Hand-over note, panel builder visit

The customer builds motor-starter panels on our covered busbar and loses time wiring each starter to the bars. He wants a busbar tap-off connector with leads, which plugs onto the bars and brings three phases and neutral to a starter or breaker. We expect 30,000 a year, mid-priced.

Electrical: 690 V, 50 Hz, 32 A a pole in free air, at most 6 W lost. The 6 kV impulse rating asks for 5.5 mm clearance between poles; creepage is 10 mm. Fault rating 25 kA behind a limiter (25 kA peak, 200,000 A²s). Dry indoor panel, IP20 when fitted.

Handling: load off. It goes on by hand with 80 N at most, never upside down, and comes off only with a common hand tool. It holds a 50 N pull; each lead holds 60 N.

Space: the body two 18 mm modules wide and 55 mm high; with leads, 45 mm wide like the starter below, 75 mm in front of the cover, 60 g. The leads reach terminals 60 mm below the body, at 11.5 mm pitch, for 4 mm² ferrules. They stay in order, neutral left, while he clamps them.

Interfaces, from the cover's centre:
- Bars 2 mm thick, edge on, 7.7 mm pitch, front edges 5 mm behind the cover face, in channels 6.8 mm wide between insulating ribs. The openings step 9 mm sideways per bar, neutral upper left.
- Cover 42 mm high, with catch edges above and below, 7.8 mm behind its face.
- Two slots 15 mm deep: an inverted T, 7.2 x 4.7 mm, 4.3 mm right, top 18.2 mm up; and a T, 4.2 x 3.0 mm, 10.2 mm right, top 19.6 mm up.
- Twelve clip-in markers, openings 2.2 x 2.0 mm, pitch 2.8 x 2.6 mm.

Shop: usual for switchgear. Machining, presses, moulding, welding, crimping and assembly in house; plating, castings, springs, printed parts and cable goods from suppliers.

---

**What the plug has to survive**

Three loads size the plug. The hand pushes with up to 80 N, which is 20 N on each of four contacts. A 50 N pull must not take it off the cover. A 60 N pull on one lead must not reach the electrical joint as bending or twist.

The cover fixes the contact positions: 7.7 mm apart in height and 9 mm apart sideways. This diagonal leaves two empty corners in the body. One takes the markers and the key against wrong fitting.

**Leads out of the front**

The leads could leave through the underside, nearer the terminals. A 4.2 mm lead bent at two diameters then needs 8.4 + 4.2 = 12.6 mm of depth ahead of the contact, plus a wall, and it cuts through the place for a lower latch. Straight out of the front, live metal starts 10 mm behind the face and the body is only 22 mm deep. The leads bow down outside. The outermost point, the comb that spaces them, stands 63 mm in front of the cover.

**A contact that stays tight when warm**

Each contact is a jaw of brass C260, 0.8 mm thick, with two arms 3.4 mm wide and 14 mm long. I want about 10 N from each arm on the bar. Brass alone would carry 10 × 14 / (3.4 × 0.8² / 6) = 386 MPa, about the yield of half-hard strip, and would relax when warm.

So a separate spring of stainless 301, 0.5 mm thick, lays a finger on each arm just before the throat and supplies over half of the force. The brass then works at roughly 200 MPa. The 10 N is an estimate still to be tested.

The throat is 1.0 mm as fitted, so a 2 mm bar moves each arm 0.5 mm. The mouth is 3.6 mm and catches a bar up to 0.8 mm off centre. Both arms together have 5.4 mm² of section, about 0.16 milliohm over their length. Silver is plated in a stripe on the strip before stamping, so that it covers only the throat and flares.

The strands are ultrasonically welded along the jaw's web. Two wings crimped on the insulation keep bending off the weld.

**Shutting the contacts in**

A single moulding fails on one point: the shoulder that pulls a jaw off the bar would block the way by which the jaw goes in. I therefore split the body. The housing has four troughs on its front wall, and the jaws' tails stand on them. A carrier pushed in from behind has a closed tube for each jaw, with a shoulder behind its web.

Push goes from hand to front wall to trough to jaw. A 60 N lead pull takes the same seat, about 5.5 mm², so about 11 MPa.

The tubes go on 3 mm behind the carrier's floor as towers, so that the surface path between poles climbs out of one and into the next. They end 0.2 mm inside the rim, clear of the cover.

Two barbs hold the carrier in side windows of the housing. Both faces lean 20 degrees, so a pull draws the barbs outward. They have about 0.4 mm of end play, so that they always snap home.

**Holding on the cover**

Hinged levers with return springs would fit in the 55 mm height, but they add pivots and springs to a mid-priced part. I make two latch plates in one piece with the housing, 1.4 mm thick at their edges and parted from the body by a 1.6 mm slit. Height comes to 45.5 mm.

Each plate has a hook 1 mm high, 24.8 mm from its root. Lifting it 1.5 mm strains the root by 1.5 × 1.4 × 1.5 / 24.8² = 0.5%, so the plate is its own return spring. A flat screwdriver with a 4 mm blade goes into a window in the plate, bears on a raised pad and slides under a bevelled edge. The window is 4.7 mm wide at that edge, because one of over 10 mm would let a fingernail in as well.

**One way up**

The cover's larger slot takes a T-shaped key on the carrier. It reaches 14 mm past the rim and the jaws 12.2 mm, so upside down the key strikes the cover 1.8 mm before the jaws reach it. A strut takes that push to the front wall. Draft thins it from 9 x 1.2 mm to 8.7 x 0.92 mm there: 80 / 8.0 = 10 MPa. A tongue on the housing enters the smaller slot. Its rib runs on inside the housing and meets a notch in the carrier, so the carrier also goes in one way only.

**How the pieces are made**

At 30,000 a year the plastics are injection moulded. Housing and carrier are PA6-GF30 V0, for stiffness and flame resistance.
- The housing needs two side slides, for slits, hook faces and side windows. Most walls are 1.1 to 1.5 mm, with at least 0.5 degrees of draft on the long faces. The gate is in the middle of the front, so that both latch plates fill alike.
- The carrier needs no slide, because its pockets lie along the draw and its barbs stand outside the floor's edge.
- The comb is unfilled PA6 V0, so that its clips can flex over the leads.
- Jaws and springs, 120,000 each, come from progressive dies.

**Bought parts**

Wire is 4 mm² with cross-linked insulation, one blue and three black. Ferrules are DIN 46228-4, crimped flat.

**Order of assembly**

1. Weld and crimp each lead to its jaw.
2. Click on the backing spring from the side.
3. Thread each lead out through its exit and seat the jaw on its trough.
4. Push in the carrier until both barbs snap; grease the throats.
5. Crimp on the ferrules. They come this late because a 5.4 mm collar does not pass the 4.5 mm neck of the exit.
6. Clip on the comb.

**Check against the brief**

The model that follows has neither the longer creepage path nor the shielded latch plates called for below, and the air path round the busbar's ribs is unproven; all three hold up its release.

- Width: the body is 36 mm, met at nominal with nothing to spare, so the mould tolerance must lie on the minus side. With leads, the comb is widest at 43 mm of the 45 mm allowed: met.
- Height 45.5 mm of 55 mm, depth with leads 63 mm of 75 mm: met. Mass is an estimated 50 to 55 g of 60 g, so samples are to be weighed.
- Reach: ferrule tips hang 70 to 87 mm below the body, for terminals at 60 mm, and the comb keeps them in order at 11.5 mm, neutral left: met.
- Markers: two rows of six openings have the specified size and pitch at the front face, but narrow inward for the mould. The markers' fit is to be tested.
- Fit on the cover: the hooks catch 8.0 mm behind the rim, for edges at 7.8 mm. The key is 7.0 x 4.5 mm and the tongue 4.0 x 2.8 mm, each 0.2 mm under its slot. Met at nominal; the tolerances are to be worked out.
- Clearance: 6.4 mm between bare contacts, an estimated 5.5 mm at the worst of their float. That leaves no margin, so it is to be tested.
- Creepage: over 10 mm between poles along the plug's own surfaces. The cover's face lies only 0.2 mm from the towers, and so narrow a gap counts as bridged. With the plug fitted the path loses the 2 × 3 mm between the towers and is little longer than the 6.4 mm clearance: missed. The springs' fingers pass the cover's openings about 0.3 mm from the ribs, so towers further off the cover would leave the path along its face as short, and no insulating wall fits between. Contacts and insulation must be redesigned together to give 10 mm between poles with the plug fitted.
- IP20: no opening leads a finger to live metal; the largest into the body, a side window of 8.2 x 10 mm, is smaller than the 12 mm test finger, and the live metal behind it lies in the carrier's closed tubes: met.
- Loss: 0.15 m of lead is 0.66 milliohm, or 0.7 W at 32 A; the arms add 0.2 W. With joints I estimate 1.2 W a pole, under 5 W in all when cold. Leads at 70 °C add about 0.5 W, which makes about 5.3 W of the 6 W allowed. Loss, heating and the 32 A rating are to be tested.
- Fault rating: to be tested. Only a type test can show that the jaws stay shut.
- Push: estimated 35 N greased and 62 N dry for the jaws, with a little more for the hooks. To be tested.
- 50 N pull: 25 N a hook, 1.3 mm off the plate's middle, lifts it about 0.24 mm of the 0.7 mm engaged. A pull at one edge could put nearly all 50 N on one hook, so this is to be tested.
- 60 N on a lead: the seat is sound, at 11 MPa against roughly 100 MPa for moist PA6-GF30; weld and crimp are to be tested.
- One way up: met for a straight push; a tilted one is to be tested.
- Tool-only removal: missed, because the slits under the plates are open at the sides and the plates' tips stand free behind the cover's catch edges, and at each a fingernail might lift a plate. By the figures for the 50 N pull, 0.7 / 0.24 × 1.5 × 25 × 1.3 / 24.8 = about 6 N at the hook frees it. The window is cut to the screwdriver's width; whether the corner of a nail still catches there is to be tested. The plates' sides and tips must be shielded from a nail; how has to be worked out, since the mould's slides draw out at the sides, and it may cost a further part.
- Cost: not costed.

**What I accept**

- The two latches are freed in turn, which is slower than one.
- A jaw can wander about 0.65 mm of the 0.8 mm that its mouth catches, which leaves little for a misplaced bar. This stays open: if the busbar's tolerance exceeds the remaining 0.15 mm, the carrier's pockets must hold the jaws closer.
- A spread jaw tip is 3.5 mm from the next bar, so insulation there relies on the busbar's ribs. The air path round a rib must be shown to reach 5.5 mm; if it doesn't, the jaws must be redesigned, because the flares have only 0.15 mm of catch to give.
- The carrier's snap arms see about 1.5% strain when fitted. Whether they bear it dry, as moulded, is to be tested; if not, they must be thinner.
- The 32 A is meant for leads in free air, not bundled in a duct.

design.py (build123d, millimetres) builds the pieces and their assembly, and ends with product, the parts list, where each made piece names the folder of its shop programs. Its other words: bodies: what moves as one, the first standing still; joins: how the copies of a body hold; flexible: thin and springy; order: each copy with the way it comes from, and how far; show: about six seconds of the product at work; stands: false if it is held, hung or bolted down; mounted: what a wall, door or bench holds; set: formed after fitting; part_of: the larger machine; limbs: a latch, tab or flap that bends as part of its piece; yearly: how many are made in a year; spec: the ratings, loads, sizes and flows of such a product; tools: tool points with their payload; harnesses: wires and cables with their ends, holds and runs, cut to length.

FILE: design.py
"""Plug-in busbar tap-off with leads, 3P+N, 32 A, 690 V."""
from math import cos, degrees, radians, sin, tan

from build123d import *


DRAFT = 0.5  # on all mouldings, also on the latch plates' outer faces
SLOPE = tan(radians(DRAFT))
LEAD_IN, THIN_LEAD_IN = 0.3, 0.2  # chamfers where pieces find each other

# Poles N, L1, L2, L3: place on the front, and the turn that points the jaw's web inward
STEP_X, BAR_PITCH = 9, 7.7
POLES = [((i - 1.5) * STEP_X, (1.5 - i) * BAR_PITCH, 0 if i < 2 else 180) for i in range(4)]

# Housing: the front is y = 0. Rim and hooks mate with the cover of the busbar system, two 18 mm modules
WIDTH, HEIGHT, DEPTH, BODY_DEPTH, BEVEL = 36, 45.5, 38, 22, 5
FRONT_WALL, WALL, ROOM_BEVEL, ROOM_R = 1.3, 1.1, 1.7, 0.6
PLATE, SLIT, SLIT_Y, SLIT_R = 1.4, 1.6, 5.2, 0.5
HOOK, CATCH_Y, CREST, RAMP = 1, 30, 1, 5
TIP_LAND = 0.6  # the ramps run out to the plates' tips and lead the plug on
WINDOW_FRONT, WINDOW_REAR, WINDOW_Y = 5.6, 4.6, 26.5  # for a 4 mm blade, too narrow for a whole fingernail
PRY_L = 3  # a bevel under the window's rear edge lets the screwdriver in
PAD_W, PAD_Y, PAD_L, PAD_H = 4, 11, 7, 0.6  # the pad stays under the hook's crest
TONGUE_X, TONGUE_W, TONGUE_Y = 10.2, 4, 32.5
TONGUE_RIB, TONGUE_H = 1, 2.8  # its rib runs on inside, so that the carrier goes in one way up only
EXIT_D = 5.5
EXIT_NECK = 4.5  # each exit is a long bell mouth that closes in on the lead
EYE_Y, EYE_L, EYE_H, EYE_Z = FRONT_WALL, 8.2, 10, 3
BACK_HOOK = 20  # the side windows' rear edges and the barbs lean, so that a pull draws the barbs in deeper
PANEL_X, PANEL_Z, PANEL_W, PANEL_H, FRAME, FRAME_DEPTH = 5.1, 12.4, 22.6, 9.2, 0.4, 0.3
MARKER_W, MARKER_H, MARKER_RIB, MARKERS = 2.2, 2.0, 0.6, (6, 2)
MARKER_TAPER = 10  # the ribs thicken inward so that they fill
SIGN_X, SIGN_Z, SIGN_R, SIGN_LINE, SIGN_DEPTH = -11.2, -13.7, 6, 0.3, 0.2
CRUSH_X, CRUSH_R, CRUSH_H = 6, 0.6, 0.15  # crush ribs that centre the carrier's floor
TROUGH_X, TROUGH_PLAY = -0.4, 0.08  # troughs that guide the leads and take the thrust of the jaws
LIFT = 3.6  # degrees that a latch plate bends to free its hook

# Jaw of half-hard brass, greased. It mates with a flat bar 2 thick, edge on, in a channel 6.8 wide between the busbar's
# insulating ribs. Its throat is 1.2 as stamped and 1 under the spring, and its mouth is 3.6. Neighbouring jaws stand 6.4 apart
# on the bars; the 6 kV impulse of 690 V in overvoltage category III asks for 5.5
JAW_T, JAW_R, JAW_W, JAW_H = 0.8, 0.7, 3.4, 5.4
LEAD_D = 4.2
TAIL_Y = 10  # live metal begins one creepage distance behind the front
WING_L, NOTCH_X, NOTCH_W = 2.4, 0.4, 0.8  # two wings are crimped round the lead's insulation
WELD_L, WEB_END_Y = 6, 20.2  # the strands are welded along the web
ARM_Y, KINK_Y, THROAT_Y, NARROW_Y = 16.5, 17.5, 30.5, 31.5
ARM_ANGLE, FLARE_ANGLE, FLARE_L, TIP_W, TIP_R = 6.2, 20, 3.8, 2.2, 0.5
ARM_CLOSED = 0.4  # degrees by which the spring closes each arm
LOCK_X, LOCK_Y, LOCK_D = -0.7, 14.5, 1  # holes for the spring's dimples
BEND_X = LEAD_D / 2 - JAW_R  # the lead lies on the web; the flanges reach from here to EDGE_X
EDGE_X, ARM_X, WEB_FLAT = BEND_X - JAW_W, BEND_X - JAW_W / 2, JAW_H - 2 * (JAW_R + JAW_T)

# Backing spring, clicked onto the jaw from the side: finger and arm together press on the bar with about 10 N
SPRING_T, SPRING_R, SPRING_PLAY = 0.5, 2, 0.05
FINGER_Y, FINGER_END_Y, FINGER_W, FINGER_TIP_W = 21.2, 29.3, 2.8, 1.4
FINGER_ANGLE, PRELOAD = 9.3, 0.8  # degrees as fitted, and further when free
DIMPLE_D, DIMPLE_H = 0.6, 0.2
SPRING_H = JAW_H + 2 * (SPRING_PLAY + SPRING_T)

# Carrier
FLOOR_Y, FLOOR_T, FLOOR_W, FLOOR_H, FLOOR_R = 17.6, 1.2, 33.3, 36.6, 0.5
TUBE_WALL, FLOAT_X, FLOAT_Z, END_PLAY = 1, 0.15, 0.08, 0.3
TOWER_Y = BODY_DEPTH - 0.2  # the towers stay inside the rim, clear of the busbar cover
SNAP_W, SNAP_T, SNAP_END_Y, SNAP_NOSE, BARB, BARB_LAND = 9.4, 1, 5, 0.1, 0.9, 0.6
BARB_Y = EYE_Y + EYE_L - 0.6  # short of the window's edge, so that it always snaps home
BRACE_END_X, BRACE_Y = 13.5, 8  # ribs that keep the floor flat between tubes and snap arms
KEY_X, KEY_TOP, KEY_W, KEY_END_Y = 4.3, 18.1, 1.6, 36
KEY_H, FOOT_W, STRUT_W, STRUT_Z, RIB = 4.5, 7, 9, 15.6, 1.2

# Comb: its clips grip the leads
COMB_PITCH = 11.5
CLIP_BORE, CLIP_T, CLIP_H, CLIP_WRAP = 3.9, 1, 5.6, 25
LIP_R, LIP_TURN, LIP_L = 1, 95, 1.3
SPINE_Y, SPINE_T, SPINE_H = -3, 1.2, 2.4
LEDGE_W, LEDGE_L, LEDGE_T, LEDGES, LEDGE_EXTRA, LEDGE_R = 5.5, 3, 0.8, 3, 0.8, 1

# Ferrule DIN 46228-4, 4 mm2, crimped flat for the device's terminal; tube and strands are one solid
BARREL_W, BARREL_T, BARREL_L, BARREL_R = 3.5, 2.2, 10, 0.4
COLLAR_D, COLLAR_L, COLLAR_BORE, NOSE_D, NOSE_L = 5.4, 7.5, 4.8, 4.5, 2

BODY_Z, HANG_Y, COMB_Z, BOW_R = 110, -35, 40.7, 17
TIP_Z = [15.2, 16.8, 8.8, 0]
BOW_Y = [-36.5, -35, -30.5, -29.5]
SPLAY_Z = [(96, 70), (92, 66), (82, 54), (76, 48)]
FREE_L = [(118, 16), (109, 15), (97, 23), (89, 32)]  # each lead from the jaw's wings to the comb, and on to its ferrule
CRIMP_L = 5  # each lead from its weld to the jaw's wings
LEAD_X = [(i - 1.5) * COMB_PITCH for i in range(4)]


def roof(y, below=0):
    """Height of the upper latch plate's drafted outer face at y, or of a level below it."""
    return HEIGHT / 2 - (DEPTH - y) * SLOPE - below


def across(y):
    """The x, z plane at y; its normal points to the front."""
    return Plane.XZ.offset(-y)


def pole_places():
    return [Location((x, z), turn) for x, z, turn in POLES]


def at_eyes(part):
    """What is drawn for the right side at z = 0, at both side windows."""
    return [Location((0, 0, z), (0, 90 - 90 * side, 0)) * part for side, z in EYES]


def d_shape(left, height, radius):
    """A rectangle from x = left, rounded about BEND_X on the side of the jaw's web."""
    with BuildSketch() as shape:
        with Locations((left, 0)):
            Rectangle(BEND_X + radius - left, height, align=(Align.MIN, Align.CENTER))
        fillet(shape.vertices().group_by(Axis.X)[-1], radius)
    return shape.sketch


def spring_outline(left, play):
    """The backing spring's outline with some play."""
    return d_shape(left, SPRING_H + 2 * play, SPRING_R + SPRING_T + play)


BODY_TOP = PLATE + SLIT
CREST_Z = roof(CATCH_Y, PLATE + HOOK)
ROOM_W, ROOM_H = WIDTH - 2 * WALL, 2 * roof(BODY_DEPTH, BODY_TOP + WALL)
EYES = [(side, side * EYE_Z) for side in (-1, 1)]
CONTACTS = [Location((x, 0, z), (0, turn, 0)) for x, z, turn in POLES]
TONGUE_Z = roof(BODY_DEPTH, BODY_TOP) - 0.1
POCKET_DRAFT = (TOWER_Y - FRONT_WALL) * SLOPE
HANGING = (Align.CENTER, Align.MAX)


def housing_room():
    """The hollow of the body, open to the rear."""
    with BuildPart() as room:
        with BuildSketch(across(BODY_DEPTH)):
            RectangleRounded(ROOM_W, ROOM_H, ROOM_R)
            with GridLocations(2 * CRUSH_X, ROOM_H + 2 * (CRUSH_R - CRUSH_H), 2, 2):
                Circle(CRUSH_R, mode=Mode.SUBTRACT)
        extrude(amount=BODY_DEPTH - FRONT_WALL, taper=DRAFT)
        # the walls follow the bevels
        with BuildSketch(Plane.YZ) as side, Locations((FRONT_WALL, 0)):
            Rectangle(DEPTH, ROOM_H, align=(Align.MIN, Align.CENTER))
            chamfer(side.vertices().group_by(Axis.X)[0], ROOM_BEVEL)
        extrude(amount=WIDTH, both=True, mode=Mode.INTERSECT)
        # the tongue's rib
        with BuildSketch(across(BODY_DEPTH)), Locations((TONGUE_X, TONGUE_Z)):
            Rectangle(TONGUE_RIB, TONGUE_H, align=HANGING)
        extrude(amount=BODY_DEPTH, taper=-DRAFT, mode=Mode.SUBTRACT)
    return room.part


def housing_mouth():
    """The gap between the latch plates behind the body, with the hooks' ramps."""
    ramp_end = CATCH_Y + CREST + RAMP
    with BuildPart() as mouth:
        with BuildSketch(Plane.YZ):
            Polygon((BODY_DEPTH, 0), (DEPTH, 0), (DEPTH, roof(DEPTH, TIP_LAND)), (ramp_end, roof(ramp_end, PLATE)),
                    (CATCH_Y + CREST, CREST_Z), (BODY_DEPTH, CREST_Z), align=None)
            mirror(about=Plane.XZ)
        extrude(amount=WIDTH / 2, both=True)
    return mouth.part


def housing_slit():
    """The right half of the slit under the upper latch plate, up to the hook's catch face."""
    with BuildPart() as slit:
        with BuildSketch(Plane.YZ.offset(WIDTH / 2)) as outline:
            Polygon((SLIT_Y, roof(SLIT_Y, BODY_TOP)), (CATCH_Y, roof(CATCH_Y, BODY_TOP)),
                    (CATCH_Y, roof(CATCH_Y, PLATE)), (SLIT_Y, roof(SLIT_Y, PLATE)), align=None)
            fillet(outline.vertices().sort_by(Axis.X)[:2], SLIT_R)
        extrude(amount=WIDTH / 2, dir=(-1, 0, 0), taper=DRAFT)
    return slit.part


def housing_window():
    """The screwdriver window in the upper latch plate, and its notch in the bevel."""
    end = WINDOW_Y + PRY_L
    with BuildPart() as window:
        with BuildSketch(Plane.YZ):
            Polygon((0, roof(0, BODY_TOP)), (PAD_Y, roof(PAD_Y, BODY_TOP)), (PAD_Y, roof(PAD_Y, BODY_TOP - PAD_H)), (end, roof(end, BODY_TOP - PAD_H)),
                    (WINDOW_Y, roof(WINDOW_Y, TIP_LAND)), (WINDOW_Y, HEIGHT / 2), (0, HEIGHT / 2), align=None)
        extrude(amount=WIDTH / 2, both=True)
        with BuildSketch():
            Polygon((-WINDOW_FRONT / 2, 0), (WINDOW_FRONT / 2, 0), (WINDOW_REAR / 2, end), (-WINDOW_REAR / 2, end), align=None)
        extrude(amount=HEIGHT, mode=Mode.INTERSECT)
    return window.part


def housing_eyes():
    """The side windows for the carrier's barbs."""
    outer, inner, rear = WIDTH / 2, WIDTH / 2 - 2 * WALL, EYE_Y + EYE_L
    with BuildPart() as eye:
        with BuildSketch():
            Polygon((inner, EYE_Y), (outer, EYE_Y), (outer, rear), (inner, rear - 2 * WALL * tan(radians(BACK_HOOK))), align=None)
        extrude(amount=EYE_H / 2, both=True)
    return at_eyes(eye.part)


def housing_exits():
    """The bores of the lead exits, through front wall and troughs."""
    with BuildPart() as exits:
        with Locations(across(0)), Locations(pole_places()):
            Cone(EXIT_NECK / 2, EXIT_D / 2, TAIL_Y - LEAD_IN, align=(Align.CENTER, Align.CENTER, Align.MAX))
    return exits.part


def housing_trough():
    """A post that fills the web's side of a carrier tube, before the exit is cored through it."""
    section = spring_outline(TROUGH_X, FLOAT_Z + POCKET_DRAFT - TROUGH_PLAY)
    with BuildPart() as trough:
        with BuildSketch(across(FRONT_WALL)):
            add(section)
        extrude(amount=FRONT_WALL - TAIL_Y, taper=DRAFT)
        chamfer(trough.edges().group_by(Axis.Y)[-1], LEAD_IN)
        with Locations(across(TAIL_Y)):
            Cone(EXIT_NECK / 2 + LEAD_IN / 2, EXIT_NECK / 2, LEAD_IN, align=(Align.CENTER, Align.CENTER, Align.MIN), mode=Mode.SUBTRACT)
    return trough.part


def make_housing():
    room, mouth, slit, window = housing_room(), housing_mouth(), housing_slit(), housing_window()
    eyes, exits, trough = housing_eyes(), housing_exits(), housing_trough()
    with BuildPart() as housing:
        # upper half with its latch plate, then the lower half alike
        with BuildSketch(Plane.YZ):
            Polygon((0, 0), (DEPTH, 0), (DEPTH, roof(DEPTH)), (BEVEL, roof(BEVEL)), (0, roof(BEVEL, BEVEL)), align=None)
        extrude(amount=WIDTH / 2, both=True)
        add([slit, slit.mirror(Plane.YZ), mouth], mode=Mode.SUBTRACT)
        # pad on which the screwdriver bears
        with BuildSketch(Plane.YZ):
            rear = PAD_Y + PAD_L
            Polygon((PAD_Y, roof(PAD_Y, BODY_TOP)), (rear, roof(rear, BODY_TOP)),
                    (rear, roof(rear, BODY_TOP - PAD_H)), (PAD_Y, roof(PAD_Y, BODY_TOP - PAD_H)), align=None)
        extrude(amount=PAD_W / 2, both=True)
        add(window, mode=Mode.SUBTRACT)
        mirror(about=Plane.XY)
        add([room, *eyes], mode=Mode.SUBTRACT)
        # lead-in for the carrier's floor and barbs
        with BuildSketch(across(BODY_DEPTH)):
            RectangleRounded(ROOM_W + 2 * LEAD_IN, ROOM_H + 2 * LEAD_IN, ROOM_R + LEAD_IN)
            with Locations((TONGUE_X, TONGUE_Z)):
                Rectangle(TONGUE_W + 2 * LEAD_IN, 2 * TONGUE_H, align=HANGING, mode=Mode.SUBTRACT)
        extrude(amount=3 * LEAD_IN, taper=30, mode=Mode.SUBTRACT)
        # guide tongue
        with BuildSketch(across(BODY_DEPTH)), Locations((TONGUE_X, TONGUE_Z)):
            Rectangle(TONGUE_W, TONGUE_Z - ROOM_H / 2, align=HANGING)
            Rectangle(TONGUE_RIB, TONGUE_H, align=HANGING)
        extrude(amount=BODY_DEPTH - TONGUE_Y, taper=DRAFT)
        chamfer(housing.edges(Select.LAST).group_by(Axis.Y)[-1], THIN_LEAD_IN)
        # lead exits with their troughs
        add([place * trough for place in CONTACTS])
        add(exits, mode=Mode.SUBTRACT)
        # marker openings
        with BuildSketch(across(0)), Locations((PANEL_X, PANEL_Z)), GridLocations(MARKER_W + MARKER_RIB, MARKER_H + MARKER_RIB, *MARKERS):
            Rectangle(MARKER_W, MARKER_H)
        extrude(amount=-FRONT_WALL, taper=MARKER_TAPER, mode=Mode.SUBTRACT)
        # frame of the marker panel
        with BuildSketch(across(0)), Locations((PANEL_X, PANEL_Z)):
            Rectangle(PANEL_W, PANEL_H)
            Rectangle(PANEL_W - 2 * FRAME, PANEL_H - 2 * FRAME, mode=Mode.SUBTRACT)
        extrude(amount=-FRAME_DEPTH, mode=Mode.SUBTRACT)
        # triangle
        with BuildSketch(across(0)), Locations((SIGN_X, SIGN_Z)):
            RegularPolygon(SIGN_R, 3, rotation=90)
            RegularPolygon(SIGN_R - 2 * SIGN_LINE, 3, rotation=90, mode=Mode.SUBTRACT)
        extrude(amount=-SIGN_DEPTH, mode=Mode.SUBTRACT)
    return housing.part


def carrier_pocket():
    """The room for one contact. A shoulder at its rear end pulls the jaw off the bar."""
    section, wider = spring_outline(EDGE_X - FLOAT_X, FLOAT_Z), POCKET_DRAFT + THIN_LEAD_IN
    mouth = spring_outline(EDGE_X - FLOAT_X - wider, FLOAT_Z + wider)
    with BuildPart() as pocket:
        with BuildSketch(across(TOWER_Y)):
            add(section)
        extrude(amount=TOWER_Y - FRONT_WALL, taper=-DRAFT)
        with BuildSketch(across(FRONT_WALL)):
            add(mouth)
        extrude(amount=-2 * LEAD_IN, taper=30)
        with Locations((BEND_X + 2 * FLOAT_X, WEB_END_Y + END_PLAY, 0)):
            Box(JAW_W, JAW_W, 2 * SPRING_H, align=(Align.MIN, Align.MIN, Align.CENTER), mode=Mode.SUBTRACT)
    return pocket.part


def make_carrier():
    pocket, arms, back = carrier_pocket(), at_eyes(snap_arm()), FLOOR_Y + FLOOR_T
    tube = offset(spring_outline(EDGE_X - FLOAT_X, FLOAT_Z), TUBE_WALL)
    with BuildPart() as carrier:
        # floor, with a notch for the housing's rib
        with BuildSketch(across(back)):
            RectangleRounded(FLOOR_W, FLOOR_H, FLOOR_R)
            with Locations((TONGUE_X, TONGUE_Z)):
                Rectangle(TONGUE_RIB + 2 * LEAD_IN, TONGUE_H + LEAD_IN, align=HANGING, mode=Mode.SUBTRACT)
        extrude(amount=FLOOR_T)
        # a closed tube for each pole, tied by a diagonal rib; they stand on the housing's front wall
        with BuildSketch(across(FLOOR_Y)):
            with BuildLine():
                Line(POLES[0][:2], POLES[-1][:2])
            trace(line_width=TUBE_WALL)
        extrude(amount=FLOOR_Y - FRONT_WALL, taper=DRAFT)
        # the tubes go on behind the floor as towers, which lengthen the creepage path
        for start, end in ((FLOOR_Y, FRONT_WALL), (back, TOWER_Y)):
            with BuildSketch(across(start)), Locations(pole_places()):
                add(tube)
            extrude(amount=start - end, taper=DRAFT)
        # a brace from each inner tube to the far snap arm
        for side, z in EYES:
            with BuildSketch(across(FLOOR_Y)), Locations((side * (BRACE_END_X - STEP_X / 2) / 2, z)):
                Rectangle(BRACE_END_X + STEP_X / 2, RIB)
            extrude(amount=FLOOR_Y - BRACE_Y, taper=DRAFT)
        add([place * pocket for place in CONTACTS], mode=Mode.SUBTRACT)
        # T-shaped key against upside-down fitting
        with BuildSketch(across(back)), Locations((KEY_X, KEY_TOP - KEY_H)):
            Rectangle(KEY_W, KEY_H, align=(Align.CENTER, Align.MIN))
            Rectangle(FOOT_W, RIB, align=(Align.CENTER, Align.MIN))
        extrude(amount=back - KEY_END_Y, taper=DRAFT)
        chamfer(carrier.edges().group_by(Axis.Y)[-1], LEAD_IN)
        # strut that leads a wrong push on the key to the front wall
        with BuildSketch(across(FLOOR_Y)), Locations((KEY_X, STRUT_Z)):
            Rectangle(STRUT_W, RIB)
        extrude(amount=FLOOR_Y - FRONT_WALL, taper=DRAFT)
        add(arms)
    return carrier.part


def snap_arm():
    """The carrier's right snap arm; its hooked barb stands outside the floor's edge."""
    edge, root_y = FLOOR_W / 2, BARB_Y - BARB * tan(radians(BACK_HOOK))
    with BuildPart() as arm:
        with BuildSketch():
            Polygon((edge - SNAP_T, FLOOR_Y), (edge - SNAP_T + (FLOOR_Y - SNAP_END_Y) * SLOPE, SNAP_END_Y), (edge - SNAP_NOSE, SNAP_END_Y),
                    (edge + BARB, BARB_Y - BARB_LAND), (edge + BARB, BARB_Y), (edge + (FLOOR_Y - root_y) * SLOPE, root_y), (edge, FLOOR_Y), align=None)
        extrude(amount=SNAP_W, both=True)
        with BuildSketch(across(FLOOR_Y)):
            Rectangle(2 * WIDTH, SNAP_W)
        extrude(amount=FLOOR_Y, taper=DRAFT, mode=Mode.INTERSECT)
    return arm.part


def channel(height, thickness, radius):
    """Section of a strip bent to a C that is open toward -x."""
    return d_shape(EDGE_X, height, radius + thickness) - d_shape(EDGE_X, height - 2 * thickness, radius)


def leaf(points, thickness, radius):
    """Side view of a strip that is bent along the given middle line."""
    with BuildSketch() as side:
        with BuildLine():
            FilletPolyline(*points, radius=radius + thickness / 2)
        trace(line_width=thickness)
    return side.sketch


ARM_Z = (JAW_H - JAW_T) / 2
THROAT_Z = ARM_Z - (THROAT_Y - KINK_Y) * tan(radians(ARM_ANGLE))
ARM_LINE = [(ARM_Y, ARM_Z), (KINK_Y, ARM_Z), (THROAT_Y, THROAT_Z),
            (THROAT_Y + FLARE_L * cos(radians(FLARE_ANGLE)), THROAT_Z + FLARE_L * sin(radians(FLARE_ANGLE)))]
FINGER_Z = (SPRING_H - SPRING_T) / 2
FINGER_LINE = [(WEB_END_Y, FINGER_Z), (FINGER_Y, FINGER_Z), (FINGER_END_Y, FINGER_Z - (FINGER_END_Y - FINGER_Y) * tan(radians(FINGER_ANGLE)))]


def make_jaw(crimped=True):
    """As fitted, or as stamped with its wings still open."""
    section, arm = channel(JAW_H, JAW_T, JAW_R), leaf(ARM_LINE, JAW_T, JAW_R)
    tip, half = ARM_LINE[-1][0] + JAW_T / 2 * sin(radians(FLARE_ANGLE)), JAW_W / 2
    with BuildPart() as jaw:
        # two arms that lean together and flare; the flares narrow, away from the next pole
        with BuildSketch(Plane.YZ):
            add(arm)
            mirror(about=Plane.XZ)
        extrude(amount=JAW_W, both=True)
        with BuildSketch() as plan, Locations((ARM_X, 0)):
            Polygon((-half, ARM_Y), (half, ARM_Y), (half, NARROW_Y), (TIP_W / 2, tip), (-TIP_W / 2, tip), (-half, NARROW_Y), align=None)
            fillet(plan.vertices().group_by(Axis.Y)[-1], TIP_R)
        extrude(amount=JAW_H, both=True, mode=Mode.INTERSECT)
        # channel; its web runs on between the arms, open from the side for the welding horn
        with BuildSketch(across(ARM_Y)):
            add(section)
        extrude(amount=ARM_Y - TAIL_Y)
        with Locations((LEAD_D / 2, ARM_Y, 0)):
            Box(JAW_T, WEB_END_Y - ARM_Y, WEB_FLAT, align=(Align.MIN, Align.MIN, Align.CENTER))
        # notches that free the wings, and holes for the spring's dimples
        with BuildSketch():
            with Locations((NOTCH_X, TAIL_Y + WING_L)):
                Rectangle(JAW_W, NOTCH_W, align=(Align.MAX, Align.MIN))
            with Locations((LOCK_X, LOCK_Y)):
                Circle(LOCK_D / 2)
        extrude(amount=JAW_H, both=True, mode=Mode.SUBTRACT)
        # the wings, curled round the insulation
        if crimped:
            with Locations((0, TAIL_Y, 0)):
                Box(JAW_W, WING_L, 2 * JAW_H, align=(Align.MAX, Align.MIN, Align.CENTER), mode=Mode.SUBTRACT)
            for side in (1, -1):
                with BuildSketch(Plane.YZ), Locations((TAIL_Y + WING_L / 2, side * ARM_Z)):
                    Rectangle(WING_L, JAW_T)
                revolve(axis=Axis((0, 0, 0), (0, -side, 0)), revolution_arc=degrees(-EDGE_X / ARM_Z))
    return jaw.part


def make_backing_spring():
    section, finger = channel(SPRING_H, SPRING_T, SPRING_R), leaf(FINGER_LINE, SPRING_T, SPRING_R)
    tip = FINGER_END_Y + SPRING_T / 2 * sin(radians(FINGER_ANGLE))
    with BuildPart() as spring:
        # two fingers that press on the arms just before the throat; their slanted edges lead them onto the arms
        with BuildSketch(Plane.YZ):
            add(finger)
            mirror(about=Plane.XZ)
        extrude(amount=JAW_W, both=True)
        with BuildSketch() as plan, Locations((ARM_X, 0)):
            Polygon((-FINGER_W / 2, WEB_END_Y), (FINGER_W / 2, WEB_END_Y), (FINGER_TIP_W / 2, tip), (-FINGER_TIP_W / 2, tip), align=None)
            fillet(plan.vertices().group_by(Axis.Y)[-1], TIP_R)
        extrude(amount=SPRING_H, both=True, mode=Mode.INTERSECT)
        with BuildSketch(across(WEB_END_Y)):
            add(section)
        extrude(amount=WEB_END_Y - TAIL_Y)
        # a dimple in each flange
        for z, mode in ((SPRING_H / 2 - SPRING_T, Mode.ADD), (SPRING_H / 2, Mode.SUBTRACT)):
            with Locations(Location((LOCK_X, LOCK_Y, -z)), Location((LOCK_X, LOCK_Y, z), (180, 0, 0))):
                Cone(DIMPLE_D / 2 + DIMPLE_H, DIMPLE_D / 2, DIMPLE_H, align=(Align.CENTER, Align.CENTER, Align.MIN), mode=mode)
    return spring.part


def clip_section(thickness):
    """An omega that is open to the rear, with lead-in lips."""
    middle = (CLIP_BORE + CLIP_T) / 2
    with BuildSketch() as section:
        with BuildLine():
            ring = CenterArc((0, 0), middle, -90, 90 + CLIP_WRAP)
            neck = JernArc(ring @ 1, ring % 1, LIP_R, -LIP_TURN)
            Line(neck @ 1, neck @ 1 + (neck % 1) * (LIP_L + (thickness - CLIP_T) / 2))
        trace(line_width=thickness)
        mirror(about=Plane.YZ)
    return section.sketch


def make_comb():
    sections = clip_section(CLIP_T), clip_section(CLIP_T - 2 * CLIP_H * SLOPE)
    with BuildPart() as clip:
        for z, section in zip((0, CLIP_H), sections):
            with BuildSketch(Plane.XY.offset(z)):
                add(section)
        loft(ruled=True)
    with BuildPart() as comb:
        with BuildSketch(), Locations((0, SPINE_Y)):
            Rectangle(LEAD_X[-1] - LEAD_X[0], SPINE_T, align=(Align.CENTER, Align.MIN))
        extrude(amount=SPINE_H)
        # ledges under the first three clips; the first wraps the comb's end
        with BuildSketch() as ledges:
            with Locations([(x, SPINE_Y - LEDGE_L) for x in LEAD_X[:LEDGES]]):
                Rectangle(LEDGE_W, LEDGE_L + SPINE_T, align=(Align.CENTER, Align.MIN))
            with Locations((LEAD_X[0], 0)):
                Rectangle(LEDGE_W / 2 + LEDGE_EXTRA, LEDGE_L - SPINE_Y, align=Align.MAX)
            fillet(ledges.vertices().group_by(Axis.Y)[0].sort_by(Axis.X)[0], LEDGE_R)
        extrude(amount=LEDGE_T)
        with Locations([(x, 0) for x in LEAD_X]):
            Cylinder(CLIP_BORE / 2 + CLIP_T / 2, 2 * CLIP_H, mode=Mode.SUBTRACT)
            add(clip.part)
    return comb.part


def make_ferrule():
    with BuildPart() as barrel:
        with BuildSketch():
            RectangleRounded(BARREL_W, BARREL_T, BARREL_R)
        extrude(amount=BARREL_L + NOSE_L)
    return barrel.part


def make_ferrule_collar():
    barrel = make_ferrule()
    with BuildPart() as collar:
        with BuildSketch(Plane.XZ), Locations((0, BARREL_L)):
            Polygon((0, 0), (NOSE_D / 2, 0), (COLLAR_D / 2, NOSE_L), (COLLAR_D / 2, COLLAR_L),
                    (COLLAR_BORE / 2, COLLAR_L), (COLLAR_BORE / 2, NOSE_L), (0, NOSE_L), align=None)
        revolve(axis=Axis.Z)
        add(barrel, mode=Mode.SUBTRACT)
    return collar.part


if __name__ == "__main__":
    body = Location((0, 0, BODY_Z))
    poles = [body * place for place in CONTACTS]
    tips = [Location((x, HANG_Y, z)) for x, z in zip(LEAD_X, TIP_Z)]
    jaw, spring, ferrule, collar = make_jaw(), make_backing_spring(), make_ferrule(), make_ferrule_collar()
    assembly = Compound(children=[
        body * make_housing(),  # Housing-1
        body * make_carrier(),  # Carrier-1
        *[place * jaw for place in poles],  # Jaw
        *[place * spring for place in poles],  # Backing spring
        Location((0, HANG_Y, COMB_Z)) * make_comb(),  # Comb-1
        *[place * ferrule for place in tips],  # Ferrule
        *[place * collar for place in tips],  # Ferrule collar
    ])

VOLTS, AMPS = 690, 32
KA, PEAK_KA, A2S = 25, 25, 200000  # the fault rating is conditional: a limiter upstream keeps peak and energy within these
FERRULE = "insulated ferrule DIN 46228-4 4 mm2 x 10, orange"


def latch(name, side):
    """A latch plate as it bends about its root."""
    root, (low, high) = SLIT_Y + 1, sorted((side * (CREST_Z - 0.05), side * HEIGHT))
    return {"name": name, "of": "Housing-1", "box": [[-WIDTH, root, low], [WIDTH, DEPTH + 1, high]],
            "at": [0, root, BODY_Z + side * roof(root, PLATE / 2)], "axis": [side, 0, 0], "range": [0, LIFT]}


def lead(i, net, colour):
    """One lead: ultrasonically welded to its jaw and crimped in its wings, out through the front, bowed down, splayed to the comb and ended in a ferrule."""
    n, x, z = i + 1, POLES[i][0], BODY_Z + POLES[i][1]
    high, low = SPLAY_Z[i]
    bow = [[x, BOW_Y[i] + BOW_R * (1 - sin(radians(a))), z - BOW_R * (1 - cos(radians(a)))] for a in range(0, 91, 15)]
    eased = [(a / 90, sin(radians(a)) ** 2) for a in range(0, 91, 15)]
    splay = [[x + (LEAD_X[i] - x) * f, BOW_Y[i] + (HANG_Y - BOW_Y[i]) * f, high + (low - high) * t] for t, f in eased]
    # it is welded and crimped before the backing spring goes on, and threaded as its contact goes in
    return {
        "name": f"Lead {net}", "after": f"@contact {n}",
        "ends": {"jaw": {"on": f"Jaw-{n}", "by": "weld", "at": [x, WEB_END_Y - WELD_L / 2, z], "out": [0, -1, 0], "after": f"Jaw-{n}"},
                 "tip": {"on": f"Ferrule-{n}", "drawn": f"Ferrule collar-{n}", "by": "ferrule", "at": [LEAD_X[i], HANG_Y, TIP_Z[i] + BARREL_L + NOSE_L], "out": [0, 0, 1], "after": f"Ferrule-{n}", "fitted_in_place": True}},
        "holds": {"wings": {"by": f"Jaw-{n}", "at": [x, TAIL_Y + WING_L / 2, z], "along": [0, -1, 0], "after": f"Jaw-{n}"},
                  "clip": {"by": "Comb-1", "at": [LEAD_X[i], HANG_Y, COMB_Z + CLIP_H / 2], "along": [0, 0, -1], "after": "Comb-1"}},
        "runs": [{"via": ["jaw", CRIMP_L, "wings", FREE_L[i][0], [x, -2, z], *bow, *splay, "clip", FREE_L[i][1], "tip"], "dressed": True}],
        "wires": [[net, "jaw.1", "tip.1", f"4 mm2 XLPE {colour}", AMPS]],
    }


product = {
    "name": "Busbar tap-off with leads, 3P+N, 32 A",
    "yearly": 30000,
    "part_of": "control panel busbar system",
    "stands": False,
    "mounted": ["Housing-1"],  # by both hooks and the rim; key and tongue take side loads
    "pieces": {
        "Housing": {"folder": "housing", "material": "PA6-GF30 V0", "finish": "#303030 plastic"},
        "Carrier": {"folder": "carrier", "material": "PA6-GF30 V0", "finish": "#303030 plastic"},
        "Jaw": {"folder": "jaw", "material": "brass C260", "finish": "brass", "flexible": True, "set": True},  # silver inside the throat and flares
        "Backing spring": {"folder": "backing_spring", "material": "stainless spring steel 301", "finish": "stainless steel", "flexible": True},
        "Comb": {"folder": "comb", "material": "PA6 V0", "finish": "#1c1c1c plastic"},
        # tube and collar are sold as one part
        "Ferrule": {"bought": FERRULE, "material": "copper", "finish": "tin", "grams": 0.3},
        "Ferrule collar": {"bought": FERRULE, "material": "PP", "finish": "#d07d1e plastic", "grams": 0.1},
    },
    "bodies": {"plug": ["Housing-1"]},
    # each spring's dimples click into the holes of its jaw; ferrules and comb are held by the leads alone
    "joins": [["Carrier-1", "Housing-1", "snap"], *[[f"Backing spring-{n}", f"Jaw-{n}", "snap"] for n in range(1, 5)]],
    "limbs": [latch("upper latch", 1), latch("lower latch", -1)],
    "harnesses": [lead(0, "N", "blue"), lead(1, "L1", "black"), lead(2, "L2", "black"), lead(3, "L3", "black")],
    "order": [
        {"put": ["Housing-1"]},
        *[step for n in range(1, 5) for step in (
            {"group": f"contact {n}", "steps": [{"put": [f"Jaw-{n}"]}, {"put": [f"Backing spring-{n}"], "from": [1 if n < 3 else -1, 0, 0], "travel": 10}]},
            {"put": [f"@contact {n}"], "from": [0, 1, 0], "travel": 35})],
        {"put": ["Carrier-1"], "from": [0, 1, 0], "travel": 40},
        *[{"put": [f"Ferrule-{n}", f"Ferrule collar-{n}"], "from": [0, 0, -1], "travel": 20} for n in range(1, 5)],
        {"put": ["Comb-1"], "from": [0, -1, 0], "travel": 15},
    ],
    "show": [{"move": {"upper latch": LIFT, "lower latch": LIFT}, "seconds": 1.5}, {"move": {"upper latch": 0, "lower latch": 0}, "seconds": 0.5},
             {"move": {"upper latch": LIFT}, "seconds": 1.2}, {"move": {"lower latch": LIFT}, "seconds": 1.2},
             {"move": {"upper latch": 0, "lower latch": 0}, "seconds": 1.2}],
    # amps hold in free air, ip once plugged in, grams with the leads, and release takes both latches
    "spec": {"volts": VOLTS, "amps": AMPS, "hz": 50, "ka": KA, "peak_ka": PEAK_KA, "a2s": A2S, "watts_lost": 5, "ip": "IP20", "grams": 50,
             "mates": [["Housing-1", "busbar cover, two 18 mm modules"], *[[f"Jaw-{n}", "flat bar 2 thick, edge on, between insulating ribs"] for n in range(1, 5)],
                       *[[f"Ferrule-{n}", "terminal for a 4 mm2 ferrule"] for n in range(1, 5)]],
             "swap": {"pull": [0, -1, 0], "grip": "Housing-1", "release": "upper latch", "live": False, "tools": True},
             "loads": [*[{"on": f"Jaw-{n}", "newtons": 20, "way": [0, -1, 0]} for n in range(1, 5)], {"on": "Carrier-1", "newtons": 50, "way": [0, 1, 0]},
                       {"on": "Housing-1", "newtons": 50, "way": [0, -1, 0], "at": [0, 0, BODY_Z]}]},
}
